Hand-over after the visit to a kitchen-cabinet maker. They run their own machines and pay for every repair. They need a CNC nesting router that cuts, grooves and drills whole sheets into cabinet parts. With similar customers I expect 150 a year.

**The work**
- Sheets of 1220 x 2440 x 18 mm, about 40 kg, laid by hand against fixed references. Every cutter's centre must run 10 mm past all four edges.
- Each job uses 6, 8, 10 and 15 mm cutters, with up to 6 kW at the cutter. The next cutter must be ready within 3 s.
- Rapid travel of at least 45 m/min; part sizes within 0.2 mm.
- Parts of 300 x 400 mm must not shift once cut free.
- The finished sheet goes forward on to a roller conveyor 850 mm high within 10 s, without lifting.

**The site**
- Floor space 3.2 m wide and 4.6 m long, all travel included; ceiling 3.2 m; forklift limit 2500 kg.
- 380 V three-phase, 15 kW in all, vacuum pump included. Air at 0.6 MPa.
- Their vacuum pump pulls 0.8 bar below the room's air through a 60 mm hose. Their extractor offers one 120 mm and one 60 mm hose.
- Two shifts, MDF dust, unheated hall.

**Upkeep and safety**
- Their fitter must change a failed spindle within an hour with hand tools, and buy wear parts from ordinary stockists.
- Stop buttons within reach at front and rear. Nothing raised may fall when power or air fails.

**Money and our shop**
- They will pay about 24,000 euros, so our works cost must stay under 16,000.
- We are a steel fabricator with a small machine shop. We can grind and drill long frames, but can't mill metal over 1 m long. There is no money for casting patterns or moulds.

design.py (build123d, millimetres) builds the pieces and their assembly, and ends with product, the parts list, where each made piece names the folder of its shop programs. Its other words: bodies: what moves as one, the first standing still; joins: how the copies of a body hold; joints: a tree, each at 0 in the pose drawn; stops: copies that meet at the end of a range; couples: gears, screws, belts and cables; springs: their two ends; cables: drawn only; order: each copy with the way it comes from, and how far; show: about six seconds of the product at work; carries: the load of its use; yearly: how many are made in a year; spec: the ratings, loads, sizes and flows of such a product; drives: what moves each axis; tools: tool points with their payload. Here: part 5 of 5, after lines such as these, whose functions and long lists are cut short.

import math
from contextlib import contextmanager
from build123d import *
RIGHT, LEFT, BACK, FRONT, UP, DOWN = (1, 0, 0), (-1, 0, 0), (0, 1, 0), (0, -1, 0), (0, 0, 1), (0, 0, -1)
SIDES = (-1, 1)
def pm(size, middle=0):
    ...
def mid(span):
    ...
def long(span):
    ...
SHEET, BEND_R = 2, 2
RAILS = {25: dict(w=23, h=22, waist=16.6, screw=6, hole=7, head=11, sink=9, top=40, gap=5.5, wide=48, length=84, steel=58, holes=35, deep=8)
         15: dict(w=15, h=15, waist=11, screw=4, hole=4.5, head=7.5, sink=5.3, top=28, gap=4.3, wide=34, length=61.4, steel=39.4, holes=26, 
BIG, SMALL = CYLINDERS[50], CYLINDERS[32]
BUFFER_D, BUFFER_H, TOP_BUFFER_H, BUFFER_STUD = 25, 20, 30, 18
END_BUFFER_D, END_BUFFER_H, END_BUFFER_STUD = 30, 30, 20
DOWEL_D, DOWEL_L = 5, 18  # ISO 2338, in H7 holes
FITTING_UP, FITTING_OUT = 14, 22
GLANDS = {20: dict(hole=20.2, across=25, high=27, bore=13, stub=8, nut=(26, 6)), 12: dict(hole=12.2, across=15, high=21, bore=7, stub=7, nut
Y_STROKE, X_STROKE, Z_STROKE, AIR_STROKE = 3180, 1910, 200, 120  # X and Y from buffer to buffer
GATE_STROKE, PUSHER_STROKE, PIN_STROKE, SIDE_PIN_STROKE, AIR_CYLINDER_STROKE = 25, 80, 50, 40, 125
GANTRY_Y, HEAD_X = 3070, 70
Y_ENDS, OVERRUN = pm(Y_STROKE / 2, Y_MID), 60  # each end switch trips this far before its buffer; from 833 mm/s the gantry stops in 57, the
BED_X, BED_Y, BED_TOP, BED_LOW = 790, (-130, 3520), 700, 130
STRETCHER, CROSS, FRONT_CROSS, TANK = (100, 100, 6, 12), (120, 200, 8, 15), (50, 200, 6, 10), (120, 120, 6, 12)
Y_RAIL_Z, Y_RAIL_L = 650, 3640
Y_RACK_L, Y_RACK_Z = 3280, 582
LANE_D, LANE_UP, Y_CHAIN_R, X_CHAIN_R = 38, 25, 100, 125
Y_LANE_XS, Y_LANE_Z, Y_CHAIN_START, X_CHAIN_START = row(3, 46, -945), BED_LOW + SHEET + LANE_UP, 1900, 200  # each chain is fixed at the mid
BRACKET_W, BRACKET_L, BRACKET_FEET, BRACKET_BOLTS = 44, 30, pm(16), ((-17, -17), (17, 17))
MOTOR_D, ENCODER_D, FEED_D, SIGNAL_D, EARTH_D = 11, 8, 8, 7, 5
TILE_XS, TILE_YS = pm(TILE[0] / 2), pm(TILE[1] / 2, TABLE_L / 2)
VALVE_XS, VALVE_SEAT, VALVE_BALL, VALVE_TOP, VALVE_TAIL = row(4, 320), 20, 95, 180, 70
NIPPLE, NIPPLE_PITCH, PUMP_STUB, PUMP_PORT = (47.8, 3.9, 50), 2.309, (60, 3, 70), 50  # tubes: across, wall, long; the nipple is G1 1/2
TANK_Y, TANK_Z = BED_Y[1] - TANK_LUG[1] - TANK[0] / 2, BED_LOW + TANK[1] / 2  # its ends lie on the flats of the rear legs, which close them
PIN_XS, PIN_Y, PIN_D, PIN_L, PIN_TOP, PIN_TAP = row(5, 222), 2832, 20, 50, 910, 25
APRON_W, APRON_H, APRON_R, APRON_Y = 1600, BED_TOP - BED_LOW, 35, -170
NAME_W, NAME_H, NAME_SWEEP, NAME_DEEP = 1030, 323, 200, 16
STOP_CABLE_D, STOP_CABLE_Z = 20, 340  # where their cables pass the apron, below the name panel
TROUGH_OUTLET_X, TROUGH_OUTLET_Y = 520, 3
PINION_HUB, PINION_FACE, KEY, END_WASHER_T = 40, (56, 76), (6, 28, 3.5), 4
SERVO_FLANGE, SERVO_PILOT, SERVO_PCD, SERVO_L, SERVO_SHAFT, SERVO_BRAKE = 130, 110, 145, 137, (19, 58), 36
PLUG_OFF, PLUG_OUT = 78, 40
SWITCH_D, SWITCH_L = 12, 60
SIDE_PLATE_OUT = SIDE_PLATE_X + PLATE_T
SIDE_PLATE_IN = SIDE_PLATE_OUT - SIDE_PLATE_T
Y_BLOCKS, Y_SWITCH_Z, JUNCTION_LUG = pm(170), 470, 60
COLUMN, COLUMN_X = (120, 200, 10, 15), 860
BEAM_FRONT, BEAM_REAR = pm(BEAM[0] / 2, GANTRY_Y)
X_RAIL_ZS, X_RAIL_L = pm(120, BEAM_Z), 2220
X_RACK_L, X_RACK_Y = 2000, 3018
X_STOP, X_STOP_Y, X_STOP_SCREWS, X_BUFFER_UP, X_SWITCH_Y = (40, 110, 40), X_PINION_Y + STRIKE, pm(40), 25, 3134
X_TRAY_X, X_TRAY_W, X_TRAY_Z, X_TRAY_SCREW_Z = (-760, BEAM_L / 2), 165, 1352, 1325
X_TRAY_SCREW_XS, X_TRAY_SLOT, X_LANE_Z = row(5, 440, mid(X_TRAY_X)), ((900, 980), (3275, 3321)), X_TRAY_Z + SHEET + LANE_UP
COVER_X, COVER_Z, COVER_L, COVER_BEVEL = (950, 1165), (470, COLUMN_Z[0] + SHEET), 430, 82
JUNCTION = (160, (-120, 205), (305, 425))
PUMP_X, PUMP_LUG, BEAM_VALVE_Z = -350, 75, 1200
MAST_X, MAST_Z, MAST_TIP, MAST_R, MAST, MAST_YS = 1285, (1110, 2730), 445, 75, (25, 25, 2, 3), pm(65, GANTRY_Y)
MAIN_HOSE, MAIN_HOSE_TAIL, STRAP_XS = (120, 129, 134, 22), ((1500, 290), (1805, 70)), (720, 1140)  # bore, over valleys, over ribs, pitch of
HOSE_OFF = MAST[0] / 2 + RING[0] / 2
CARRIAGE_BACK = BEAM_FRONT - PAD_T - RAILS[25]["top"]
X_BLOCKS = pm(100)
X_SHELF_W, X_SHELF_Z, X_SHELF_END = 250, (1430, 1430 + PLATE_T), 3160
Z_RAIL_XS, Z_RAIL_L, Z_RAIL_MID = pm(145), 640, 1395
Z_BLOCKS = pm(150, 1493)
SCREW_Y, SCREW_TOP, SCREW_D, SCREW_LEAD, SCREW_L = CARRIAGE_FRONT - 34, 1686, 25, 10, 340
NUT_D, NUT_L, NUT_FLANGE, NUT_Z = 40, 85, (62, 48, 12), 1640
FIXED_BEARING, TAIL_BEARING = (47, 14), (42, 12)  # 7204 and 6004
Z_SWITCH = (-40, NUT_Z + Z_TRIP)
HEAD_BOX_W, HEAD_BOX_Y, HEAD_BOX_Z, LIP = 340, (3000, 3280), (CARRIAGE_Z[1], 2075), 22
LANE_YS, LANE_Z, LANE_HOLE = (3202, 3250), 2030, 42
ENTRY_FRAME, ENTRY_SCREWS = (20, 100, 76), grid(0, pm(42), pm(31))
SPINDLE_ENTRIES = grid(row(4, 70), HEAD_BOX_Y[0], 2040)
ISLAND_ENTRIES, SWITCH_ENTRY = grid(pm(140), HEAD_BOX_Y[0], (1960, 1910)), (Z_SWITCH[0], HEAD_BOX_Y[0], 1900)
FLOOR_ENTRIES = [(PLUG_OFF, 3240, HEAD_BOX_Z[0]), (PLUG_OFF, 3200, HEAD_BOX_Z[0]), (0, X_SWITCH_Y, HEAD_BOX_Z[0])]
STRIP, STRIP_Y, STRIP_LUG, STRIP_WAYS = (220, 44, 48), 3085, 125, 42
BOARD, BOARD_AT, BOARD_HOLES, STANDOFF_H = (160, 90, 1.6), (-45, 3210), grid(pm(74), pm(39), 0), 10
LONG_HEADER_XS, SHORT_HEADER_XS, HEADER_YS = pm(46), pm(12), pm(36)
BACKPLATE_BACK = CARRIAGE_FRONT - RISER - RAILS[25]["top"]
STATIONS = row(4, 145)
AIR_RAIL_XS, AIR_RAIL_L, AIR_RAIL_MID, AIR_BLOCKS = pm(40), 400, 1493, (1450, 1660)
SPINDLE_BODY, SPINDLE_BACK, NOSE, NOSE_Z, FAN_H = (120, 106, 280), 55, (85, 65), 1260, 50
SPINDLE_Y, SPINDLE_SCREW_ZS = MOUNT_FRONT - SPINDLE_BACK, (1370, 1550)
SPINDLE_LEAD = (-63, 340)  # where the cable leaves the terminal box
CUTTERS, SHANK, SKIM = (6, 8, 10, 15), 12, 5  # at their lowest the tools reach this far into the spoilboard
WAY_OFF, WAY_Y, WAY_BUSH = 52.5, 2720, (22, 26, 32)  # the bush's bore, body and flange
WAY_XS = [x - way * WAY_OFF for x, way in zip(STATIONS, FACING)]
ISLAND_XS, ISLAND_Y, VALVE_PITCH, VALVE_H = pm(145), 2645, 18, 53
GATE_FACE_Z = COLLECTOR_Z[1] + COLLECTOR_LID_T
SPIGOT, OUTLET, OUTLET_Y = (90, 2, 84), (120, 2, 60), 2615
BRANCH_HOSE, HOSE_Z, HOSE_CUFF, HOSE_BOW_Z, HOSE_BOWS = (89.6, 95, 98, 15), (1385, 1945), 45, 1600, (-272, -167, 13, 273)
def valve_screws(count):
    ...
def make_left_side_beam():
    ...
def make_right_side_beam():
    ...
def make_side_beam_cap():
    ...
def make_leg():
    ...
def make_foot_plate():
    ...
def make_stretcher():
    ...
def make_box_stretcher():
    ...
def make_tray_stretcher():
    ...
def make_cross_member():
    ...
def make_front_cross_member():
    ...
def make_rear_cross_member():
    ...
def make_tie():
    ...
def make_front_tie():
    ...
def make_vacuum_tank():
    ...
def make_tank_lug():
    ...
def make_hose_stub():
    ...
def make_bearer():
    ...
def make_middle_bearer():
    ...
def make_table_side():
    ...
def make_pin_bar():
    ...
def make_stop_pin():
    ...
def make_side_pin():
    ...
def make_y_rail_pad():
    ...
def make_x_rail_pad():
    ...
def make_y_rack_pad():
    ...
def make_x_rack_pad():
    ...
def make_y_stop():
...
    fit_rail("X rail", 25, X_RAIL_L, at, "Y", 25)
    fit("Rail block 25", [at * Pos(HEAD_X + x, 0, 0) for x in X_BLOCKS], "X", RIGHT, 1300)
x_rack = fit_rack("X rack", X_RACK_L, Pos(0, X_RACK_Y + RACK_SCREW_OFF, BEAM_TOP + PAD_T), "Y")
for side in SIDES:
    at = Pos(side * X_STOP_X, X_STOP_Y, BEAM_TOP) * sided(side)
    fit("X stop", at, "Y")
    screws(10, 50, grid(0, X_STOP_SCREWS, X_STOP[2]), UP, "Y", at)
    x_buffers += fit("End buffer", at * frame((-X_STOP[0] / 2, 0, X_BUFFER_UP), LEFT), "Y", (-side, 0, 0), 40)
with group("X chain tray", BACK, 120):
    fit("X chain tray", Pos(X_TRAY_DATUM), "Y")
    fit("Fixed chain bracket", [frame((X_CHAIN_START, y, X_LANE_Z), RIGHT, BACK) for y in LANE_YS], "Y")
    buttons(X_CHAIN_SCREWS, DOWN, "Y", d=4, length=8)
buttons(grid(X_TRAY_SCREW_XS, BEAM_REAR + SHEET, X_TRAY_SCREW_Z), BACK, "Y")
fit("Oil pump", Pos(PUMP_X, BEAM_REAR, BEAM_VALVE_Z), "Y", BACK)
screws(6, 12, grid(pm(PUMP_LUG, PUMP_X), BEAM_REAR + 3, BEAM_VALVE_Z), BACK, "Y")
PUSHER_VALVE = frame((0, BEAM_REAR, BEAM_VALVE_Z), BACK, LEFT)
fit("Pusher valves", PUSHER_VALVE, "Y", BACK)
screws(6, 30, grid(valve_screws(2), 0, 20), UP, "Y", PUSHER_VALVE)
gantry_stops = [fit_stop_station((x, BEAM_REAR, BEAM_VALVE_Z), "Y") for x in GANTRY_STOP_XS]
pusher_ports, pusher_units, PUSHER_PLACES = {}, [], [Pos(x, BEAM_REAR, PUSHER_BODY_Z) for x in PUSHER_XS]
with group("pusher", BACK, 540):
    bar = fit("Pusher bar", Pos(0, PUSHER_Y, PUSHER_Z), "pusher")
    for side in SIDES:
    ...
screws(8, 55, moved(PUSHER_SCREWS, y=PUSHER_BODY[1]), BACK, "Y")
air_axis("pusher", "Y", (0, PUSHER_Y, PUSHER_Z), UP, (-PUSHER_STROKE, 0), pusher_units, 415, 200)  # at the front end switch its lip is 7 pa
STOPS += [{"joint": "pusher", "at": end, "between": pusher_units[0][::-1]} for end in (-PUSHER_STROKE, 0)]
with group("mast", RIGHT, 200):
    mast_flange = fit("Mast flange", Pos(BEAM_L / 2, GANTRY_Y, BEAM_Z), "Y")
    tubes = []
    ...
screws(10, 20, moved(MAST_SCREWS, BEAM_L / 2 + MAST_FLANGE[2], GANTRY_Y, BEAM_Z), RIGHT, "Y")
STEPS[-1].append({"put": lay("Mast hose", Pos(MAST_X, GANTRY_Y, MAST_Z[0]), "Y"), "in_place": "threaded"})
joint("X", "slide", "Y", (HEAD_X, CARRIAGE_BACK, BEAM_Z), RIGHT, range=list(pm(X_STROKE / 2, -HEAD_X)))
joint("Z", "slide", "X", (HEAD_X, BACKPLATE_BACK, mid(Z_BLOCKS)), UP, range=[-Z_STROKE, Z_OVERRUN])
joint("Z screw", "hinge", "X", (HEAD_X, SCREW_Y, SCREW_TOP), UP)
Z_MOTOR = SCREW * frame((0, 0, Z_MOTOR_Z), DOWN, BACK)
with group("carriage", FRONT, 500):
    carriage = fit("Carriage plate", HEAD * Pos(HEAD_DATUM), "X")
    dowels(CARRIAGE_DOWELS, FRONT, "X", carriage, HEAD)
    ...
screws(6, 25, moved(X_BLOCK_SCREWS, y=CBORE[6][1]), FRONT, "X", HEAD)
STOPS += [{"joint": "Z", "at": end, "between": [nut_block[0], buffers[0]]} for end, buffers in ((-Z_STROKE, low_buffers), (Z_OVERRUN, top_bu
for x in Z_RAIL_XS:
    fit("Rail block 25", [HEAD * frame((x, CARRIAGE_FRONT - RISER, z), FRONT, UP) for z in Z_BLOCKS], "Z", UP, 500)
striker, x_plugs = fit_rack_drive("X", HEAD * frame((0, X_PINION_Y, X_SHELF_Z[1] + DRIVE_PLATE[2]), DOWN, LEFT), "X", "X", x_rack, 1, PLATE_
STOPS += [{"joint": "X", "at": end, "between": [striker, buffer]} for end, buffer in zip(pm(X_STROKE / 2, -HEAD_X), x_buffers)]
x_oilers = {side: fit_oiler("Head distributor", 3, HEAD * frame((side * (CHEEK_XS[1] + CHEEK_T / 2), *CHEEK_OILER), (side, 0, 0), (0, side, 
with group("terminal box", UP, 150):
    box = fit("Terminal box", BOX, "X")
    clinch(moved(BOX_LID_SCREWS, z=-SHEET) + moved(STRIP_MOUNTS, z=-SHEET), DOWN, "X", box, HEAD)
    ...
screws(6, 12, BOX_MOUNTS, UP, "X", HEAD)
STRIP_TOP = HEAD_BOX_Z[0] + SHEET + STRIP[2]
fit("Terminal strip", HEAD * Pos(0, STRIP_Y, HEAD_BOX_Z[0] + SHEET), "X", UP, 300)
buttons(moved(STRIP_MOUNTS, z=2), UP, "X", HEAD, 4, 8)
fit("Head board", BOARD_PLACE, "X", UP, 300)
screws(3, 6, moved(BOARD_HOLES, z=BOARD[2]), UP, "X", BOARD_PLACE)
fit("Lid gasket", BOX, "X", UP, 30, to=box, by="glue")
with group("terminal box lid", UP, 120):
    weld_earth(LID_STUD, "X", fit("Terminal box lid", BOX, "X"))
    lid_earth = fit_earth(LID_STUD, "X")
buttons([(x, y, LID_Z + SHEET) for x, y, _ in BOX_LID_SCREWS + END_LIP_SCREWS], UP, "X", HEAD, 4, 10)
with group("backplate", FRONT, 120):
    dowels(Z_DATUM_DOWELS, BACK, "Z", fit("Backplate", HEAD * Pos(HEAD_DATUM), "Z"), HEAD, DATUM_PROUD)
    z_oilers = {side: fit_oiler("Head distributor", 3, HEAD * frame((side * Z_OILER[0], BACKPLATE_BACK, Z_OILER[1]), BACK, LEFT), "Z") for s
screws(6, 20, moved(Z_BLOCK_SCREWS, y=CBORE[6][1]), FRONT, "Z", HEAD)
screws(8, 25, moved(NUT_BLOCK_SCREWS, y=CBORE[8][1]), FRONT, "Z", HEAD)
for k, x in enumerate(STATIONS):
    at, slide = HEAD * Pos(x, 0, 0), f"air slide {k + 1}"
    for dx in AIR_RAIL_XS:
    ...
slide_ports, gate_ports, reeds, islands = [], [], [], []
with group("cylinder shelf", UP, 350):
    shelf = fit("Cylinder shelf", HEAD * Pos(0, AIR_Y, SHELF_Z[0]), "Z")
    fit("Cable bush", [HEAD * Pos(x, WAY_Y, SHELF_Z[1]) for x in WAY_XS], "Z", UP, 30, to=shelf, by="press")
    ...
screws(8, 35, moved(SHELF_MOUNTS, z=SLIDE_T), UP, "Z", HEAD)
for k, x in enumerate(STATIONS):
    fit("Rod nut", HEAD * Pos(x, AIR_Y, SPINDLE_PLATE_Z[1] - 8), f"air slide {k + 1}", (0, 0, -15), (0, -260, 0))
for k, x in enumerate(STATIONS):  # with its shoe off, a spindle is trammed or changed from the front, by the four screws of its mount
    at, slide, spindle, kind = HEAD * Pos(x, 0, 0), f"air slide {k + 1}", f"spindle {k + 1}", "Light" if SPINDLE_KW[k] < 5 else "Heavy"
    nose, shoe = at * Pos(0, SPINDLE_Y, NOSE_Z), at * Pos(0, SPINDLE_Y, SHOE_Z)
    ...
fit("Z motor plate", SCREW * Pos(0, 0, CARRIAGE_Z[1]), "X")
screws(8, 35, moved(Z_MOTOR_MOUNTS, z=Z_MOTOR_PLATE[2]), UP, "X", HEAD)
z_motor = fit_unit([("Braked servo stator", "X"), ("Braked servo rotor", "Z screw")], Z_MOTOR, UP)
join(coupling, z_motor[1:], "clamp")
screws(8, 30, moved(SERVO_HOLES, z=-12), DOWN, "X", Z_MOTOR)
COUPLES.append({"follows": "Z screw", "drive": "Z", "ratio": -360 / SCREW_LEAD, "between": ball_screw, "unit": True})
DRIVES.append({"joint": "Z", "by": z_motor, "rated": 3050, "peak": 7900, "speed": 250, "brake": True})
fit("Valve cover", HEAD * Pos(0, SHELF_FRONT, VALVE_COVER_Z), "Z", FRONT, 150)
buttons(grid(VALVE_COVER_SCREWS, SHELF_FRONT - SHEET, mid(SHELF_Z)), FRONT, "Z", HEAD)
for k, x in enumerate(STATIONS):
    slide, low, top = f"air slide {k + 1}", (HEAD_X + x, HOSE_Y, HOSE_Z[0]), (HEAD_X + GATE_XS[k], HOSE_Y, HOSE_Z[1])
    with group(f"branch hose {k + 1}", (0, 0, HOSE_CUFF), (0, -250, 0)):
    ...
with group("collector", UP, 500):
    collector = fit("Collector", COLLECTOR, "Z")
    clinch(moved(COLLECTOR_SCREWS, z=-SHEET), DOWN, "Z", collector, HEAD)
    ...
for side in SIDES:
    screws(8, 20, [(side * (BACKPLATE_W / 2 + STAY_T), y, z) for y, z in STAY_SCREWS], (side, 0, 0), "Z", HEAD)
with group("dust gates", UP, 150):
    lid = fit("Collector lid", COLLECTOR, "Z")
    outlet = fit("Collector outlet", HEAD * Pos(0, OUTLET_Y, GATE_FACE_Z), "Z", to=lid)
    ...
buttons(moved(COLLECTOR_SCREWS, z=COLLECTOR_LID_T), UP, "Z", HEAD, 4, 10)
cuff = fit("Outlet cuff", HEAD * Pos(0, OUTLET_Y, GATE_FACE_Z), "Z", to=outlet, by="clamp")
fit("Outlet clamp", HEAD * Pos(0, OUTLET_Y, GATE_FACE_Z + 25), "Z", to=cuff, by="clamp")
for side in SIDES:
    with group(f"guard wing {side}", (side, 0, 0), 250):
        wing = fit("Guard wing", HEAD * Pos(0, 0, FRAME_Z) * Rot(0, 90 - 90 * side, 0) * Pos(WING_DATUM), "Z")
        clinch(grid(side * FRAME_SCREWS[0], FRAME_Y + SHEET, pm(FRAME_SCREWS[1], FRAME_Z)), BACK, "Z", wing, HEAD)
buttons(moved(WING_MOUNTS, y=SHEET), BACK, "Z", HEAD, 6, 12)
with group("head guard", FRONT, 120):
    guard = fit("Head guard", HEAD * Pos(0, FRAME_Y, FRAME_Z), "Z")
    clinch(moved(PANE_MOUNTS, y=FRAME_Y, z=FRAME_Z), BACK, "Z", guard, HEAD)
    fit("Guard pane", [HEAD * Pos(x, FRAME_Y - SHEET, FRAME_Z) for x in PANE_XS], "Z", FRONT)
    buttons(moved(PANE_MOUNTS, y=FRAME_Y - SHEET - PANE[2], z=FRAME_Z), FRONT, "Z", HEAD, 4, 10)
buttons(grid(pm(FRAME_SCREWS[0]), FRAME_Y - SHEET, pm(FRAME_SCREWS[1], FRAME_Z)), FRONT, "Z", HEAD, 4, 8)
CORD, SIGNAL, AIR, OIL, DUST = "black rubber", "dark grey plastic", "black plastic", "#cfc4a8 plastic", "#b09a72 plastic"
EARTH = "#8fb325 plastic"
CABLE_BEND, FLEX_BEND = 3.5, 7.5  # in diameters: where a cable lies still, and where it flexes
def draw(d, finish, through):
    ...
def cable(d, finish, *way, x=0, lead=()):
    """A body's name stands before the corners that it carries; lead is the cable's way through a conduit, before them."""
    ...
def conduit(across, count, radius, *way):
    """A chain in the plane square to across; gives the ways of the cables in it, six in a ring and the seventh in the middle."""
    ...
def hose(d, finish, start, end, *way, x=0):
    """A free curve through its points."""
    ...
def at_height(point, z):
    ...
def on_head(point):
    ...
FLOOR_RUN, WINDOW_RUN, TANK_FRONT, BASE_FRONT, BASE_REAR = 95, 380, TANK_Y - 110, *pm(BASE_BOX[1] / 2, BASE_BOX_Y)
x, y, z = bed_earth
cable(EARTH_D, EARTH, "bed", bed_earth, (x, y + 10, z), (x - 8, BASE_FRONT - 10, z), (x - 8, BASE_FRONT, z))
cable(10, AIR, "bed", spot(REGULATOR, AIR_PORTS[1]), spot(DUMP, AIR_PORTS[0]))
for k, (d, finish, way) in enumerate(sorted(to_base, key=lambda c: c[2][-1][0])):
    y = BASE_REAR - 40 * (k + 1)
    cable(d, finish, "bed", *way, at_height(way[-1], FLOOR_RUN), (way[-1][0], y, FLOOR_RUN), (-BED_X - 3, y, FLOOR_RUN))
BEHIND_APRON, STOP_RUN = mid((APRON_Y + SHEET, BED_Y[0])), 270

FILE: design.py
for (x, y, z), run, end in zip(front_stops, (-590, -578), (1108, 1130)):  # aslant through the apron, then over the front tie
    slant = [(x, v, STOP_CABLE_Z + APRON_Y + SHEET / 2 - v) for v in (y, BEHIND_APRON)]
    cable(SIGNAL_D, SIGNAL, "bed", (x, y, z), *slant, (x, BEHIND_APRON, STOP_RUN), (run, BEHIND_APRON, STOP_RUN), (run, 20, STOP_RUN), (run, 20, FLOOR_RUN), (run, end, FLOOR_RUN), (-BED_X - 3, end, FLOOR_RUN))
(upper, lower), (front, rear) = pin_ports[0], [spot(PIN_VALVE, valve_outlet(2, 0, end)) for end in SIDES]
cable(6, AIR, "bed", front, at_height(front, 700), (upper[0] - 26, upper[1], 700), (upper[0] - 26, *upper[1:]), upper)
cable(6, AIR, "bed", rear, at_height(rear, lower[2]), (lower[0] - 26, *lower[1:]), lower)
for tees, following in zip(pin_ports, pin_ports[1:]):
    for tee, end in zip(tees, following):
        cable(6, AIR, "bed", (tee[0] + 2 * FITTING_OUT, *tee[1:]), end)
for k, (reed, v) in enumerate(zip(pin_reeds, (-26, -18, -10, 10, 18))):
    socket, x, y, z = spot(PIN_VALVE, (valve_screws(2)[1], v, 20)), reed[0] + 20, PIN_Y - 58, reed[2] - 6 * k
    cable(4, SIGNAL, "bed", reed, (x, *reed[1:]), (x, y, z), (socket[0], y, z), at_height(socket, z), socket)
UNDER_CROSS = BED_TOP - CROSS[1] - 8


def rising_to(port, x, z, way):
    """From a run under the cross members to a side pin's port, which faces this way along y."""
    y = port[1] + way * 80
    return [(x, y, z), (x, y, port[2]), (port[0], port[1] + way * 35, port[2]), port]


for end, elbow, tee, x, z in zip((1, -1), *side_ports, (-572, -560), (UNDER_CROSS - 24, UNDER_CROSS - 12)):
    start = spot(PIN_VALVE, valve_outlet(2, 1, end))
    cable(6, AIR, "bed", start, at_height(start, z), (x, PIN_Y - 120, z), *rising_to(tee, x, z, 1))
    cable(6, AIR, "bed", *rising_to((tee[0], tee[1] - 2 * FITTING_OUT, tee[2]), x, z, -1)[::-1], *rising_to(elbow, x, z, 1))
for reed, x, v in zip(side_reeds, (-596, -584), (-18, -26)):
    socket, y = spot(PIN_VALVE, (valve_screws(2)[0], v, 20)), reed[1] - 24
    cable(4, SIGNAL, "bed", reed, (reed[0], y, reed[2]), (x, y, reed[2]), (x, y, UNDER_CROSS), (x, socket[1] - 60, UNDER_CROSS), at_height(socket, UNDER_CROSS), socket)
for x, port in zip(VALVE_XS, (tile_ports[k] for k in (0, 1, 3, 2))):
    y, z = port[1], BED_LOW + TANK[1] + VALVE_TOP
    cable(48, "grey plastic", "bed", (x, TANK_Y - VALVE_TAIL, z), (x, y + 900, z), (port[0], y + 350, z), at_height(port, z), port)  # PVC suction hose, solvent-welded at both ends
x, y, z = spot(TROUGH, (TROUGH_OUTLET_X, TROUGH_OUTLET_Y, -PUMP_STUB[2]))
cable(PUMP_STUB[0], DUST, "bed", (x, y, z), (x, y, 330), (x, 700, 330), (x, 1200, 40), (x, BED_Y[1], 40))  # from the dust trough to the extractor

# ---------------------------------------------------------------- the Y chain, with lanes for spindles, servos and signals, and the X chain, with two
# They are bought drag chains, 1960 and 1560 long between their end brackets. Their bends roll with the axes: Y's from y = 1940 to 3530, X's from x = 280 to 960, both within their trays.
JUNCTION_TOP, JUNCTION_REAR, TRUNK_X, GLAND_X = JUNCTION[2][1], GANTRY_Y + JUNCTION[1][1], -SIDE_PLATE_OUT - 27, HEAD_BOX_W / 2 + ENTRY_FRAME[0]
Y_LOOP, X_LOOP, X_KNEE = JUNCTION_REAR + Y_RANGE[1] + BRACKET_L + 10 + Y_CHAIN_R, 1065, 375
for x, contents in zip(Y_LANE_XS, ([(MOTOR_D, CORD)] * 4, [(MOTOR_D, CORD)] * 4, [(ENCODER_D, CORD)] * 4 + [(ENCODER_D, SIGNAL)] * 2 + [(10, AIR)])):
    ways = conduit(RIGHT, len(contents), Y_CHAIN_R, "bed", (x, BASE_REAR, Y_LANE_Z), (x, Y_LOOP, Y_LANE_Z), (x, Y_LOOP, Y_CHAIN_TOP), "Y", (x, JUNCTION_REAR, Y_CHAIN_TOP))
    for (d, finish), way in zip(contents, ways):
        draw(d, finish, way)
power_lane, signal_lane = [conduit(BACK, 6, X_CHAIN_R, "Y", (TRUNK_X, y, JUNCTION_TOP), (TRUNK_X, y, X_LANE_Z), (X_LOOP, y, X_LANE_Z), "X", (X_KNEE, y, LANE_Z), (HEAD_X + GLAND_X, y, LANE_Z)) for y in LANE_YS]

# ---------------------------------------------------------------- on the gantry
JUNCTION_SIDE, JUNCTION_FRONT, LOOP_Y = -SIDE_PLATE_OUT - JUNCTION[0], GANTRY_Y + JUNCTION[1][0], GANTRY_Y - COVER_L / 2 - 22
for plug, d, z in zip(y_plugs[-1], (MOTOR_D, ENCODER_D), (390, 340)):
    cable(d, CORD, "Y", plug, at_height(plug, z), (JUNCTION_SIDE, plug[1], z))
cable(EARTH_D, EARTH, "Y", gantry_earth, at_height(gantry_earth, JUNCTION_TOP))
cable(4, SIGNAL, "Y", y_switches[-1], (-925, GANTRY_Y, Y_SWITCH_Z), (-925, GANTRY_Y, JUNCTION_TOP))
for lead, d, x, top, rise, y in (([y_plugs[1][0], at_height(y_plugs[1][0], 445)], MOTOR_D, 1020, 805, 955, 3284), ([y_plugs[1][1], at_height(y_plugs[1][1], 420)], ENCODER_D, 995, 790, 940, 3296),
                                 ([y_switches[1], (925, GANTRY_Y, Y_SWITCH_Z), (925, GANTRY_Y, 430)], 4, 975, 780, 928, 3305)):
    half = [(x, LOOP_Y, top), (x, y - 150, top), (rise, y, top), (rise, y, X_TRAY_Z + SHEET + d / 2 + 1)]
    cable(d, CORD, "Y", *lead, (x, LOOP_Y, lead[-1][2]), *half, *[(-p[0], *p[1:]) for p in half[::-1]], (-x, LOOP_Y, 390), (-x, JUNCTION_FRONT, 390))
left, right = gantry_stops
cable(SIGNAL_D, SIGNAL, "Y", left, at_height(left, 1090), (-935, 3197, 900), (-935, 3197, JUNCTION_TOP))
x, y, z = 968, 3314, X_TRAY_Z + SHEET + SIGNAL_D / 2 + 1
cable(SIGNAL_D, SIGNAL, "Y", right, at_height(right, 1090), (x, y, 1090), (x, y, z), (-x, y, z), (-x, y, 405), (-x, JUNCTION_REAR, 405))
BETWEEN_LANES = mid(LANE_YS)
for feed, (d, finish), x, z in zip(VALVE_FEEDS, ((8, AIR), (6, SIGNAL)), (-941, -931), (1322, 1308)):
    end = spot(PUSHER_VALVE, feed)
    cable(d, finish, "Y", (x, BETWEEN_LANES, JUNCTION_TOP), (x, BETWEEN_LANES, z), (-150, BETWEEN_LANES, z), at_height(end, z), end)
cable(6, SIGNAL, "Y", (-922, BETWEEN_LANES, JUNCTION_TOP), (-922, BETWEEN_LANES, BEAM_VALVE_Z + 50), (PUMP_X - 56, BETWEEN_LANES, BEAM_VALVE_Z + 50))
for k, side in enumerate((1, -1)):
    for end, port, y in zip((1, -1), pusher_ports[side], (3282, 3268)):
        x, _, z = start = spot(PUSHER_VALVE, valve_outlet(2, k, end))
        cable(6, AIR, "Y", start, (x, y, z), (x, y, port[2]), (side * 480, y, port[2]), (side * 560, *port[1:]), port)
for reed, y, v in zip(pusher_reeds, (3256, 3236), (24, 14)):
    x, _, z = socket = spot(PUSHER_VALVE, (valve_screws(2)[0], v, 20))
    cable(4, SIGNAL, "Y", reed, (reed[0], y, reed[2]), (reed[0], y, z), (x, y, z), socket)

# ---------------------------------------------------------------- oil: the pump feeds the Y, X and Z blocks and the ball nut; the racks are greased with a brush
BLOCK_END, NIPPLE_IN = RAILS[25]["length"] / 2, 9
for side in SIDES:
    (_, inlet), outlets = y_oilers[side]
    pump, (x, _, low), past = (PUMP_X + side * 20, 3245, BEAM_VALVE_Z - 90), inlet, BEAM_REAR + 6
    cable(4, OIL, "Y", pump, at_height(pump, 1090), (side * COLUMN_X, pump[1], 1090), (side * COLUMN_X, pump[1], low), (side * COLUMN_X, past, low), (x, past, low), inlet)
    inner, nipple_z = side * (SIDE_PLATE_IN - 5), Y_RAIL_Z + 17
    for outlet, top, front, ends in zip(outlets, (822, 836), (LOOP_Y, LOOP_Y - 14),
                                        ([(inner, LOOP_Y, nipple_z), (inner, GANTRY_Y + Y_BLOCKS[0] - BLOCK_END, nipple_z)],
                                         [(inner, LOOP_Y - 14, 695), (inner, GANTRY_Y, 695), (inner, GANTRY_Y + 60, nipple_z), (inner, GANTRY_Y + Y_BLOCKS[1] - BLOCK_END, nipple_z)])):
        cable(4, OIL, "Y", outlet, at_height(outlet, top), (x, front, top), (x, front, 780), (inner, front, 755), *ends)
y, inlet, drop = BEAM_REAR + 7, x_oilers[1][0][1], HEAD_X + GLAND_X + 15  # it goes along the X chain's side, and stays outside the terminal box
cable(4, OIL, "Y", (PUMP_X - 56, y, 1265), (X_TRAY_X[0] - 30, y, 1265), (X_TRAY_X[0] - 30, y, X_LANE_Z), (X_LOOP, y, X_LANE_Z, X_CHAIN_R), "X", (X_KNEE, y, LANE_Z, X_CHAIN_R),
      (drop, y, LANE_Z), (drop, y, 1780), at_height(inlet, 1780), inlet)
link = [[end, at_height(end, 1490), (end[0], X_SHELF_END + 8, 1490)] for end in (x_oilers[side][0][0] for side in SIDES)]
cable(4, OIL, "X", *link[1], *link[0][::-1])

for side in SIDES:
    outlets, y = [on_head(p) for p in x_oilers[side][1]], CARRIAGE_BACK + NIPPLE_IN
    for outlet, x, z in zip(outlets, (side * 166, side * 176), X_RAIL_ZS[::-1]):
        cable(4, OIL, "X", outlet, (x, *outlet[1:]), (x, y, outlet[2]), (x, y, z), (side * (X_BLOCKS[1] + BLOCK_END), y, z), x=HEAD_X)
    inlet = on_head(z_oilers[side][0][1])
    cable(4, OIL, "X", outlets[2], (inlet[0], *outlets[2][1:]), (inlet[0], outlets[2][1], 1760, 50), "Z", (*inlet[:2], 1760, 50), inlet, x=HEAD_X)
    y, rail_x, nut_z = BACKPLATE_BACK + NIPPLE_IN, side * Z_RAIL_XS[1], NUT_Z + NUT_FLANGE[2] / 2
    ends = [[(rail_x, y, Z_BLOCKS[0] + BLOCK_END)], [(90, y, nut_z), (60, SCREW_Y - 20, nut_z), (23.7, SCREW_Y - 20, nut_z)] * (side > 0), [(rail_x, y, Z_BLOCKS[1] - BLOCK_END)]]
    for (x, out, z), end in zip(map(on_head, z_oilers[side][1]), ends):
        if end:
            cable(4, OIL, "Z", (x, out, z), (x, out + 16, z), (side * 180, out + 16, z), (side * 180, y, z), at_height(end[0], z), *end, x=HEAD_X)

# ---------------------------------------------------------------- on the carriage
OUT_ROW, IN_ROW = pm(10, STRIP_Y)
SERVO_TERMINALS, HEADER_H = (12, -12), 8  # Z, X


def out_of_gland(lead, x):
    return (x, lead[-1][1].Y, lead[-1][1].Z)


def to_header(x, y, z):
    plug = (BOARD_AT[0] + x, BOARD_AT[1] + y, HEAD_BOX_Z[0] + SHEET + STANDOFF_H + BOARD[2] + HEADER_H)
    return [at_height(plug, z), plug]


for lead, x in zip(sorted(power_lane, key=lambda way: -way[-1][1].Y), sorted([p[0] for p in SPINDLE_ENTRIES] + [*SERVO_TERMINALS])):
    corner = out_of_gland(lead, x)
    cable(MOTOR_D, CORD, "X", corner, (x, IN_ROW, corner[2]), (x, IN_ROW, STRIP_TOP), x=HEAD_X, lead=lead)
for lead, x in zip(signal_lane[2:4], LONG_HEADER_XS[::-1]):
    cable(SIGNAL_D, SIGNAL, "X", out_of_gland(lead, 60), *to_header(x, HEADER_YS[1], lead[-1][1].Z), x=HEAD_X, lead=lead)
z_power, z_encoder = (on_head(spot(Z_MOTOR * Pos(servo_plug(k, SERVO_BRAKE)), (PLUG_OUT, 0, 0))) for k in (0, 1))
x, _, z = z_power
cable(MOTOR_D, CORD, "X", z_power, (x, HEAD_BOX_Y[0] + 40, z), (SERVO_TERMINALS[0], OUT_ROW, z), (SERVO_TERMINALS[0], OUT_ROW, STRIP_TOP), x=HEAD_X)
corner = out_of_gland(signal_lane[0], 105)
cable(ENCODER_D, CORD, "X", corner, at_height(corner, 1970), (z_encoder[0], 3160, 1970), (z_encoder[0], HEAD_BOX_Y[0] + 40, z_encoder[2]), z_encoder, x=HEAD_X, lead=signal_lane[0])
plug, entry = on_head(x_plugs[0]), FLOOR_ENTRIES[0]
cable(MOTOR_D, CORD, "X", plug, at_height(entry, plug[2]), at_height(entry, 1940), (SERVO_TERMINALS[1], 3150, 1940), (SERVO_TERMINALS[1], OUT_ROW, 1940), (SERVO_TERMINALS[1], OUT_ROW, STRIP_TOP), x=HEAD_X)
plug, entry, corner = on_head(x_plugs[1]), FLOOR_ENTRIES[1], out_of_gland(signal_lane[1], 130)
cable(ENCODER_D, CORD, "X", corner, at_height(corner, 1910), at_height(entry, 1865), at_height(entry, plug[2]), plug, x=HEAD_X, lead=signal_lane[1])
cable(4, SIGNAL, "X", on_head(x_switch), (0, X_SWITCH_Y, 1880), *to_header(SHORT_HEADER_XS[1], HEADER_YS[0], 1880), x=HEAD_X)
x, y, z = SWITCH_ENTRY
cable(4, SIGNAL, "X", on_head(z_switch), (x, y - 35, Z_SWITCH[1]), (x, y - 35, z), (x, y + 30, z), *to_header(SHORT_HEADER_XS[0], HEADER_YS[0], z), x=HEAD_X)
x, y, z = start = on_head(box_earth)
cable(EARTH_D, EARTH, "X", start, (x, y - 32, z), (x, y - 32, 1890), (92, IN_ROW, 1890), (92, IN_ROW, STRIP_TOP), x=HEAD_X)
x, y, z = start = on_head(lid_earth)  # its slack lets the lid be laid aside
cable(EARTH_D, EARTH, "X", start, (x, y - 32, z), (x, y - 32, 1985), (-155, y + 70, 1985), (-155, y + 70, 1895), (-120, y - 30, 1895), (-88, IN_ROW, 1895), (-88, IN_ROW, STRIP_TOP), x=HEAD_X)

# ---------------------------------------------------------------- on the head
# Each spindle's cable is gripped at its rod lug, slides through the shelf, and stands in one arch, which sinks by half the 320 of Z and air slide together
ARCH_R, ARCH_Z, ISLAND_ARCH_Z = FLEX_BEND * MOTOR_D, 2250, 2095
for k, (x, gap, (entry, wall, z)) in enumerate(zip(STATIONS, WAY_XS, SPINDLE_ENTRIES)):
    y, over, leg = SPINDLE_Y + SPINDLE_LEAD[0], NOSE_Z + NOSE[1] + SPINDLE_BODY[2] + FAN_H + 13, wall - GLANDS[20]["high"] - ARCH_R
    cable(MOTOR_D, CORD, f"air slide {k + 1}", (x, y, NOSE_Z + SPINDLE_LEAD[1]), (x, y, over), (gap, WAY_Y, over), "X", (gap, WAY_Y, ARCH_Z, ARCH_R), (entry, leg, ARCH_Z, ARCH_R),
          (entry, leg, z, ARCH_R), (entry, OUT_ROW, z), (entry, OUT_ROW, STRIP_TOP), x=HEAD_X)
for n, island in enumerate(islands):
    ways = []
    for feed, (entry, wall, z), leg, y, top in zip(VALVE_FEEDS, ISLAND_ENTRIES[2 * n:], (56, 76), (2778, 2794), (ISLAND_ARCH_Z, ISLAND_ARCH_Z - 20)):
        x, _, low = end = on_head(spot(island, feed))
        ways.append([(entry, wall + 130, z), (entry, wall - leg, z), (entry, wall - leg, top, FLEX_BEND * FEED_D), "Z", (x, y, top, FLEX_BEND * FEED_D), (x, y, low), end])
    lead = signal_lane[5 - n]
    corner = out_of_gland(lead, ways[0][0][0])
    cable(FEED_D, AIR, "X", corner, at_height(corner, ways[0][0][2]), *ways[0][1:], x=HEAD_X, lead=lead)
    cable(FEED_D, SIGNAL, "X", *to_header(LONG_HEADER_XS[n], HEADER_YS[0], ways[1][0][2])[::-1], *ways[1], x=HEAD_X)
for k, x in enumerate(STATIONS):
    island, outer = islands[k // 2], 3 * (k % 2)
    for end, port, z in zip((1, -1), slide_ports[k], (1850, 1890)):
        start = spot(island, valve_outlet(4, outer, end))
        cable(6, AIR, "Z", start, at_height(start, z), at_height(port, z), port)
    for end, port, z, y in zip((1, -1), gate_ports[k], (1910, 1930), (2706, 2718)):
        start = spot(island, valve_outlet(4, 1 + k % 2, end))
        cable(6, AIR, "Z", start, at_height(start, z), (start[0], y, z), (start[0], y, port[2]), (port[0], port[1] + 50, port[2]), port)
    for reed, y in zip(reeds[k], (2669, 2659)):
        socket = spot(island, (valve_screws(4)[k % 2], y - ISLAND_Y, 20))
        cable(4, SIGNAL, "Z", reed, (reed[0], y + 10, reed[2]), at_height(socket, reed[2]), socket)
hose(MAIN_HOSE[1], DUST, LEFT, DOWN, "Y", (MAST_TIP, GANTRY_Y, MAST_Z[1] + HOSE_OFF), (340, 3065, 2720), (400, 3060, 2520), "Z", (560, 3050, 2260), (485, 3030, 2085), (335, 3000, 2170), (185, 2850, 2385), (75, 2700, 2390),
     (55, 2625, 2250), (HEAD_X, OUTLET_Y, GATE_FACE_Z + OUTLET[2]))
for x in STRAP_XS:  # they tie the hose down to the mast
    low, middle, r = MAST_Z[1] - MAST[0] / 2 - 6, MAST_Z[1] + HOSE_OFF, MAIN_HOSE[2] / 2 + 6
    half = [(x - 25, long(MAST_YS) / 2 + 12, low), (x - 18, long(MAST_YS) / 2 + 20, MAST_Z[1] + 10), (x, r + 2, middle), (x + 14, 0.72 * r, middle + 0.72 * r)]
    hose(10, "white plastic", FRONT, FRONT, "Y", (x - 25, GANTRY_Y, low), *[(u, GANTRY_Y - v, z) for u, v, z in half], (x + 20, GANTRY_Y, middle + r),
         *[(u, GANTRY_Y + v, z) for u, v, z in half[::-1]], (x - 25, GANTRY_Y + 2, low))


def copies(name, piece):
    return [at * piece for at in PLACES[name]]


if __name__ == "__main__":
    assembly = Compound(children=[
        PLACES["Left side beam"][0] * make_left_side_beam(),  # Left side beam-1
        *copies("Side beam cap", make_side_beam_cap()),  # Side beam cap
        *copies("Leg", make_leg()),  # Leg
        *copies("Foot plate", make_foot_plate()),  # Foot plate
        PLACES["Box stretcher"][0] * make_box_stretcher(),  # Box stretcher-1
        PLACES["Tray stretcher"][0] * make_tray_stretcher(),  # Tray stretcher-1
        *copies("Y rail pad", make_y_rail_pad()),  # Y rail pad
        *copies("Y rack pad", make_y_rack_pad()),  # Y rack pad
        *copies("Y stop", make_y_stop()),  # Y stop
        *copies("Switch flag", make_switch_flag()),  # Switch flag
        PLACES["Right side beam"][0] * make_right_side_beam(),  # Right side beam-1
        *copies("Stretcher", make_stretcher()),  # Stretcher
        *copies("Earth stud", make_weld_stud(12)),  # Earth stud
        PLACES["Front tie"][0] * make_front_tie(),  # Front tie-1
        PLACES["Tie"][0] * make_tie(),  # Tie-1
        PLACES["Vacuum tank"][0] * make_vacuum_tank(),  # Vacuum tank-1
        *copies("Valve nipple", make_valve_nipple()),  # Valve nipple
        *copies("Hose stub", make_hose_stub()),  # Hose stub
        *copies("Tank lug", make_tank_lug()),  # Tank lug
        PLACES["Front cross member"][0] * make_front_cross_member(),  # Front cross member-1
        *copies("Cross member", make_cross_member()),  # Cross member
        PLACES["Rear cross member"][0] * make_rear_cross_member(),  # Rear cross member-1
        *copies("Bearer", make_bearer()),  # Bearer
        PLACES["Middle bearer"][0] * make_middle_bearer(),  # Middle bearer-1
        *copies("Table side", make_table_side()),  # Table side
        PLACES["Pin bar"][0] * make_pin_bar(),  # Pin bar-1
        *copies("Levelling foot", make_levelling_foot()),  # Levelling foot
        *copies("Foot nut", make_nut(20, 30, 10)),  # Foot nut
        *copies("Y rail", make_rail(25, Y_RAIL_L)),  # Y rail
        *copies("Cap screw M6x25", make_cap_screw(6, 25)),  # Cap screw M6x25
        *copies("Y rack", make_rack(Y_RACK_L)),  # Y rack
        *copies("Buffer", make_buffer(BUFFER_D, BUFFER_H, 6, BUFFER_STUD)),  # Buffer
        *copies("End buffer", make_buffer(END_BUFFER_D, END_BUFFER_H, 8, END_BUFFER_STUD)),  # End buffer
        *copies("Rail guard", make_rail_guard()),  # Rail guard
        *copies("Button screw M6x10", make_button_screw(6, 10)),  # Button screw M6x10
        *copies("Side panel", make_side_panel()),  # Side panel
        *copies("Stop station base", make_stop_station_base()),  # Stop station base
        *copies("Gland M20", make_gland(20)),  # Gland M20
        *copies("Button screw M4x10", make_button_screw(4, 10)),  # Button screw M4x10
        *copies("Stop station lid", make_stop_station_lid()),  # Stop station lid
        *copies("Stop button", make_stop_button()),  # Stop button
        *copies("Ring terminal", make_ring_terminal_bare_lug()),  # Ring terminal
        *copies("Earth nut", make_nylon_nut()),  # Earth nut
        PLACES["Y chain tray"][0] * make_y_chain_tray(),  # Y chain tray-1
        *copies("Fixed chain bracket", make_fixed_chain_bracket()),  # Fixed chain bracket
        PLACES["Connector box"][0] * make_base_box(),  # Connector box-1
        *copies("Cap screw M6x12", make_cap_screw(6, 12)),  # Cap screw M6x12
        PLACES["Air regulator"][0] * make_air_regulator(),  # Air regulator-1
        PLACES["Dump valve"][0] * make_dump_valve(),  # Dump valve-1
        PLACES["Vacuum switch"][0] * make_vacuum_switch(),  # Vacuum switch-1
        PLACES["Vent valve"][0] * make_vent_valve(),  # Vent valve-1
        *copies("Zone valve body", make_zone_valve_body()),  # Zone valve body
        *copies("Zone valve ball", make_zone_valve_ball()),  # Zone valve ball
        *copies("Pin cylinder", make_cylinder_body(32, PIN_STROKE)),  # Pin cylinder
        *copies("Pin rod", make_cylinder_rod(32, PIN_STROKE)),  # Pin rod
        *copies("Cap screw M6x20", make_cap_screw(6, 20)),  # Cap screw M6x20
        *copies("Stop pin", make_stop_pin()),  # Stop pin
        *copies("Small tee", make_fitting(SMALL["port"], tee=True)),  # Small tee
        *copies("Small elbow", make_fitting(SMALL["port"])),  # Small elbow
        *copies("Side pin cylinder", make_compact_cylinder_body()),  # Side pin cylinder
        *copies("Side pin rod", make_compact_cylinder_rod()),  # Side pin rod
        *copies("Cap screw M5x90", make_cap_screw(5, 90)),  # Cap screw M5x90
        *copies("Side pin", make_side_pin()),  # Side pin
        PLACES["Pin valve"][0] * make_valve_block(2),  # Pin valve-1
        *copies("Cap screw M6x30", make_cap_screw(6, 30)),  # Cap screw M6x30
        PLACES["Apron"][0] * make_apron(),  # Apron-1
        *copies("Apron rim", make_apron_rim()),  # Apron rim
        *copies("Apron lug", make_apron_lug()),  # Apron lug
        PLACES["Name panel"][0] * make_name_panel(),  # Name panel-1
        PLACES["Name panel rim"][0] * make_name_panel_rim(),  # Name panel rim-1
        PLACES["Stop pad"][0] * make_stop_pad(),  # Stop pad-1
        *copies("Weld stud", make_weld_stud(25)),  # Weld stud
        *copies("Panel spacer", make_washer(8, 14, NAME_DEEP - SHEET)),  # Panel spacer
        *copies("Panel nut", make_nut(6, 10, 5.2)),  # Panel nut
        PLACES["Dust trough"][0] * make_dust_trough(),  # Dust trough-1
        PLACES["Trough back"][0] * make_trough_back(),  # Trough back-1
        *copies("Trough end", make_trough_end()),  # Trough end
        *copies("Vacuum plate", make_vacuum_plate()),  # Vacuum plate
        *copies("Port pipe", make_port_pipe()),  # Port pipe
        *copies("Zone gasket", make_zone_gasket()),  # Zone gasket
        PLACES["Spoilboard"][0] * make_spoilboard(),  # Spoilboard-1
        PLACES["Rear deck"][0] * make_rear_deck(),  # Rear deck-1
        *copies("Deck rib", make_deck_rib()),  # Deck rib
        PLACES["Rear panel"][0] * make_rear_panel(),  # Rear panel-1
        *copies("Rail block 25", make_rail_block(25)),  # Rail block 25
        *copies("Side plate", make_side_plate()),  # Side plate
        *copies("Column foot", make_column_foot()),  # Column foot
        *copies("Gusset", make_gusset()),  # Gusset
        *copies("Column", make_column()),  # Column
        *copies("Column toe", make_column_toe()),  # Column toe
        *copies("Column cap", make_column_cap()),  # Column cap
        *copies("Corbel", make_corbel()),  # Corbel
        *copies("Proximity switch", make_proximity_switch()),  # Proximity switch
        *copies("Switch nut", make_nut(SWITCH_D, 17, 4)),  # Switch nut
        PLACES["Junction box"][0] * make_junction_box(),  # Junction box-1
        *copies("Cap screw M6x16", make_cap_screw(6, 16)),  # Cap screw M6x16
        *copies("Moving chain bracket", make_moving_chain_bracket()),  # Moving chain bracket
        *copies("Cap screw M4x40", make_cap_screw(4, 40)),  # Cap screw M4x40
        *copies("Pinion guard", make_pinion_guard()),  # Pinion guard
        *copies("Reducer housing", make_reducer_housing()),  # Reducer housing
        *copies("Reducer input", make_reducer_input()),  # Reducer input
        *copies("Reducer output", make_reducer_output()),  # Reducer output
        *copies("Drive plate", make_drive_plate()),  # Drive plate
        *copies("Pinion key", make_key()),  # Pinion key
        *copies("Pinion", make_pinion()),  # Pinion
        *copies("Pinion washer", make_washer(8.4, 30, END_WASHER_T)),  # Pinion washer
        *copies("Cap screw M8x20", make_cap_screw(8, 20)),  # Cap screw M8x20
        *copies("Washer M10", make_washer(10.5, 20, 2)),  # Washer M10
        *copies("Cap screw M10x35", make_cap_screw(10, 35)),  # Cap screw M10x35
        *copies("Servo stator", make_servo_stator()),  # Servo stator
        *copies("Servo rotor", make_servo_rotor()),  # Servo rotor
        *copies("Cap screw M8x30", make_cap_screw(8, 30)),  # Cap screw M8x30
        *copies("Drive cover", make_drive_cover()),  # Drive cover
        *copies("Drive cover end", make_drive_cover_end()),  # Drive cover end
        *copies("Oil distributor", make_oil_distributor(2)),  # Oil distributor
        *copies("Head distributor", make_oil_distributor(3)),  # Head distributor
        PLACES["Beam"][0] * make_beam(),  # Beam-1
        PLACES["Left beam end"][0] * make_left_beam_end(),  # Left beam end-1
        PLACES["Right beam end"][0] * make_right_beam_end(),  # Right beam end-1
        *copies("Beam seat", make_beam_seat()),  # Beam seat
        *copies("X rail pad", make_x_rail_pad()),  # X rail pad
        PLACES["X rack pad"][0] * make_x_rack_pad(),  # X rack pad-1
        *copies("Dowel", make_dowel(8, 24)),  # Dowel
        *copies("Locating dowel", make_dowel(DOWEL_D, DOWEL_L)),  # Locating dowel
        *copies("Washer M12", make_washer(13, 24, 2.5)),  # Washer M12
        *copies("Hexagon bolt M12x30", make_hexagon_bolt(12, 30)),  # Hexagon bolt M12x30
        *copies("X rail", make_rail(25, X_RAIL_L)),  # X rail
        PLACES["X rack"][0] * make_rack(X_RACK_L),  # X rack-1
        *copies("X stop", make_x_stop()),  # X stop
        *copies("Cap screw M10x50", make_cap_screw(10, 50)),  # Cap screw M10x50
        PLACES["X chain tray"][0] * make_x_chain_tray(),  # X chain tray-1
        PLACES["Oil pump"][0] * make_oil_pump(),  # Oil pump-1
        PLACES["Pusher valves"][0] * make_valve_block(2),  # Pusher valves-1
        PLACES["Pusher bar"][0] * make_pusher_bar(),  # Pusher bar-1
        *copies("Pusher end", make_pusher_end()),  # Pusher end
        PLACES["Pusher web"][0] * make_pusher_web(),  # Pusher web-1
        *copies("Pusher arm", make_pusher_arm()),  # Pusher arm
        PLACES["Pusher lip"][0] * make_pusher_lip(),  # Pusher lip-1
        PLACES["Pusher face"][0] * make_pusher_face(),  # Pusher face-1
        *copies("Cap screw M6x65", make_cap_screw(6, 65)),  # Cap screw M6x65
        *copies("Pusher cylinder", make_guided_cylinder_body()),  # Pusher cylinder
        *copies("Pusher rods", make_guided_cylinder_rods()),  # Pusher rods
        *copies("Cap screw M8x55", make_cap_screw(8, 55)),  # Cap screw M8x55
        PLACES["Mast flange"][0] * make_mast_flange(),  # Mast flange-1

        *copies("Mast web", make_mast_web()),  # Mast web
        *copies("Mast tube", make_mast_tube()),  # Mast tube
        *copies("Mast rung", make_mast_rung()),  # Mast rung
        *copies("Hose ring", make_hose_ring()),  # Hose ring
        *copies("Cap screw M10x20", make_cap_screw(10, 20)),  # Cap screw M10x20
        PLACES["Mast hose"][0] * make_mast_hose(),  # Mast hose-1
        PLACES["Carriage plate"][0] * make_carriage_plate(),  # Carriage plate-1
        PLACES["Drive shelf"][0] * make_drive_shelf(),  # Drive shelf-1
        *copies("Carriage cheek", make_carriage_cheek()),  # Carriage cheek
        *copies("Cap screw M8x35", make_cap_screw(8, 35)),  # Cap screw M8x35
        PLACES["Ball screw"][0] * make_ball_screw(),  # Ball screw-1
        PLACES["Ball nut"][0] * make_ball_nut(),  # Ball nut-1
        PLACES["Nut block"][0] * make_nut_block(),  # Nut block-1
        PLACES["Bearing block"][0] * make_bearing_block(),  # Bearing block-1
        *copies("Fixed bearing inner ring", make_inner_ring(30, FIXED_BEARING)),  # Fixed bearing inner ring
        *copies("Fixed bearing outer ring", make_outer_ring(30, FIXED_BEARING)),  # Fixed bearing outer ring
        PLACES["Bearing cap"][0] * make_bearing_cap(),  # Bearing cap-1
        *copies("Top buffer", make_buffer(BUFFER_D, TOP_BUFFER_H, 6, BUFFER_STUD)),  # Top buffer
        PLACES["Bearing spacer"][0] * make_bearing_spacer(),  # Bearing spacer-1
        PLACES["Lock nut"][0] * make_lock_nut(),  # Lock nut-1
        PLACES["Coupling"][0] * make_coupling(),  # Coupling-1
        PLACES["Tail bearing inner ring"][0] * make_inner_ring(26.8, TAIL_BEARING),  # Tail bearing inner ring-1
        PLACES["Tail bearing outer ring"][0] * make_outer_ring(26.8, TAIL_BEARING),  # Tail bearing outer ring-1
        PLACES["Circlip"][0] * make_circlip(),  # Circlip-1
        PLACES["Tail block"][0] * make_tail_block(),  # Tail block-1
        *copies("Rail riser", make_rail_riser()),  # Rail riser
        *copies("Z rail", make_rail(25, Z_RAIL_L)),  # Z rail
        *copies("Cap screw M6x55", make_cap_screw(6, 55)),  # Cap screw M6x55
        PLACES["Terminal box"][0] * make_terminal_box(),  # Terminal box-1
        PLACES["Terminal box front"][0] * make_terminal_box_front(),  # Terminal box front-1
        PLACES["Terminal box back"][0] * make_terminal_box_back(),  # Terminal box back-1
        *copies("Terminal box lip", make_terminal_box_lip()),  # Terminal box lip
        *copies("Clinch nut", make_clinch_nut()),  # Clinch nut
        *copies("Stand-off", make_standoff()),  # Stand-off
        *copies("Gland nut M20", make_nut(20, *GLANDS[20]["nut"])),  # Gland nut M20
        *copies("Gland M12", make_gland(12)),  # Gland M12
        *copies("Gland nut M12", make_nut(12, *GLANDS[12]["nut"])),  # Gland nut M12
        PLACES["Chain gland"][0] * make_chain_gland(),  # Chain gland-1
        *copies("Cap screw M4x25", make_cap_screw(4, 25)),  # Cap screw M4x25
        PLACES["Terminal strip"][0] * make_terminal_strip(),  # Terminal strip-1
        *copies("Button screw M4x8", make_button_screw(4, 8)),  # Button screw M4x8
        PLACES["Head board"][0] * make_head_board(),  # Head board-1
        *copies("Cap screw M3x6", make_cap_screw(3, 6)),  # Cap screw M3x6
        PLACES["Lid gasket"][0] * make_lid_gasket(),  # Lid gasket-1
        PLACES["Terminal box lid"][0] * make_terminal_box_lid(),  # Terminal box lid-1
        PLACES["Backplate"][0] * make_backplate(),  # Backplate-1
        *copies("Cap screw M8x25", make_cap_screw(8, 25)),  # Cap screw M8x25
        *copies("Air slide rail", make_rail(15, AIR_RAIL_L)),  # Air slide rail
        *copies("Cap screw M4x20", make_cap_screw(4, 20)),  # Cap screw M4x20
        *copies("Air stop", make_air_stop()),  # Air stop
        *copies("Spindle plate", make_spindle_plate()),  # Spindle plate
        *copies("Rail block 15", make_rail_block(15)),  # Rail block 15
        *copies("Spindle mount", make_spindle_mount()),  # Spindle mount
        *copies("Light spindle body", make_spindle_body()),  # Light spindle body
        *copies("Light spindle fan cover", make_spindle_fan_cover()),  # Light spindle fan cover
        *copies("Light spindle shaft", make_spindle_shaft()),  # Light spindle shaft
        *copies("Rod lug", make_rod_lug()),  # Rod lug
        *copies("Set screw M8x30", make_set_screw(8, 30)),  # Set screw M8x30
        *copies("Stop nut", make_nut(8, 13, 6.8)),  # Stop nut
        *copies("Collet", make_collet()),  # Collet
        PLACES["Cutter 6"][0] * make_cutter(6),  # Cutter 6-1
        *copies("Shoe top", make_shoe_top()),  # Shoe top
        *copies("Shoe skirt", make_shoe_skirt()),  # Shoe skirt
        *copies("Hose spigot", make_hose_spigot()),  # Hose spigot
        *copies("Shoe clamp", make_shoe_clamp()),  # Shoe clamp
        *copies("Button screw M6x12", make_button_screw(6, 12)),  # Button screw M6x12
        *copies("Brush", make_brush()),  # Brush
        *copies("Cap screw M6x45", make_cap_screw(6, 45)),  # Cap screw M6x45
        PLACES["Cutter 8"][0] * make_cutter(8),  # Cutter 8-1
        *copies("Heavy spindle body", make_spindle_body()),  # Heavy spindle body
        *copies("Heavy spindle fan cover", make_spindle_fan_cover()),  # Heavy spindle fan cover
        *copies("Heavy spindle shaft", make_spindle_shaft()),  # Heavy spindle shaft
        PLACES["Cutter 10"][0] * make_cutter(10),  # Cutter 10-1
        PLACES["Cutter 15"][0] * make_cutter(15),  # Cutter 15-1
        PLACES["Cylinder shelf"][0] * make_cylinder_shelf(),  # Cylinder shelf-1
        *copies("Cable bush", make_cable_bush()),  # Cable bush
        *copies("Slide cylinder", make_cylinder_body(50, AIR_CYLINDER_STROKE)),  # Slide cylinder
        *copies("Slide rod", make_cylinder_rod(50, AIR_CYLINDER_STROKE)),  # Slide rod
        *copies("Rod nut", make_nut(16, 24, 8)),  # Rod nut
        *copies("Large elbow", make_fitting(BIG["port"])),  # Large elbow
        *copies("Reed switch", make_reed_switch()),  # Reed switch
        *copies("Valve island", make_valve_block(4)),  # Valve island
        PLACES["Z motor plate"][0] * make_z_motor_plate(),  # Z motor plate-1
        PLACES["Braked servo stator"][0] * make_servo_stator(SERVO_BRAKE),  # Braked servo stator-1
        PLACES["Braked servo rotor"][0] * make_servo_rotor(SERVO_BRAKE),  # Braked servo rotor-1
        PLACES["Valve cover"][0] * make_valve_cover(),  # Valve cover-1
        PLACES["Branch hose A"][0] * make_branch_hose(0),  # Branch hose A-1
        *copies("Hose cuff", make_hose_cuff()),  # Hose cuff
        *copies("Hose clamp", make_hose_clamp(BRANCH_HOSE[1])),  # Hose clamp
        PLACES["Branch hose B"][0] * make_branch_hose(1),  # Branch hose B-1
        PLACES["Branch hose C"][0] * make_branch_hose(2),  # Branch hose C-1
        PLACES["Branch hose D"][0] * make_branch_hose(3),  # Branch hose D-1
        PLACES["Collector"][0] * make_collector(),  # Collector-1
        *copies("Collector stay", make_collector_stay()),  # Collector stay
        PLACES["Collector lid"][0] * make_collector_lid(),  # Collector lid-1
        PLACES["Collector outlet"][0] * make_collector_outlet(),  # Collector outlet-1
        *copies("Gate cylinder", make_cylinder_body(50, GATE_STROKE)),  # Gate cylinder
        *copies("Gate rod", make_cylinder_rod(50, GATE_STROKE)),  # Gate rod
        *copies("Gate disc", make_gate_disc()),  # Gate disc
        PLACES["Outlet cuff"][0] * make_washer(MAIN_HOSE[0] - 0.4, MAIN_HOSE[1], OUTLET[2]),  # Outlet cuff-1
        PLACES["Outlet clamp"][0] * make_hose_clamp(MAIN_HOSE[1]),  # Outlet clamp-1
        *copies("Guard wing", make_guard_wing()),  # Guard wing
        PLACES["Head guard"][0] * make_head_guard(),  # Head guard-1
        *copies("Guard pane", make_guard_pane()),  # Guard pane
    ])

# ================================================================ at work: the pins set the sheet and drop, each spindle cuts in turn, the pusher drops behind the sheet and pushes it off
SIDE_PINS, STOP_PINS = ([f"{kind} pin {k + 1}" for k in range(len(places))] for kind, places in (("side", TILE_YS), ("stop", PIN_XS)))
SHOW, raised = [{"move": {**dict.fromkeys(SIDE_PINS, SIDE_PIN_STROKE), **dict.fromkeys(STOP_PINS, PIN_STROKE)}, "seconds": 0.3},
                {"move": {"Y": -100, "X": -300, "Z": SKIM - Z_STROKE, **dict.fromkeys(SIDE_PINS, 0), **dict.fromkeys(STOP_PINS, 0)}, "seconds": 0.8}], {}
for n, (axis, to, seconds) in enumerate((("X", 100, 0.5), ("Y", -400, 0.4), ("X", -300, 0.5), ("Y", -100, 0.4)), 1):
    SHOW += [{"move": {**raised, f"air slide {n}": -AIR_STROKE, f"dust gate {n}": GATE_STROKE, f"spindle {n}": 720}, "seconds": 0.3},
             {"move": {axis: to, f"spindle {n}": 2520}, "seconds": seconds, "steady": True}]
    raised = {f"air slide {n}": 0, f"dust gate {n}": 0}
SHOW += [{"move": {**raised, "Z": 0, "X": 0, "Y": 90}, "seconds": 0.8}, {"move": {"pusher": -PUSHER_STROKE}, "seconds": 0.4}, {"move": {"Y": Y_RANGE[0] + OVERRUN}, "seconds": 3.6, "steady": True}]

product = {
    "name": "Four-spindle CNC nesting router",
    "yearly": 150,
    "pieces": PIECES,
    "bodies": BODIES,
    "joins": JOINS,
    "joints": sorted(JOINTS, key=lambda j: {"bed": 0, "Y": 1, "X": 2, "Z": 3}.get(j["on"], 4)),
    "stops": STOPS,
    "couples": COUPLES,
    "drives": DRIVES,
    "tools": TOOLS,
    "springs": STRETCHED,
    "cables": CABLES,
    "order": STEPS[0],
    "show": SHOW,
    "carries": [{"on": ["Spoilboard-1"], "newtons": 400}],
    "spec": {"grams": 2200000, "volts": 380, "watts": 15000,
             "flows": [{"of": "air", "bar": 0.8, "in": [VALVE_XS[0], TANK_Y - VALVE_TAIL + 5, BED_LOW + TANK[1] + VALVE_TOP], "out": [0, TANK_Y + TANK[0] / 2 + PUMP_STUB[2] - 5, TANK_Z], "bore": 32,
                        "open": {"zone valve 1": 0, "zone valve 2": 90, "zone valve 3": 90, "zone valve 4": 90}, "shut": {f"zone valve {k + 1}": 90 for k in range(4)}}]},
}
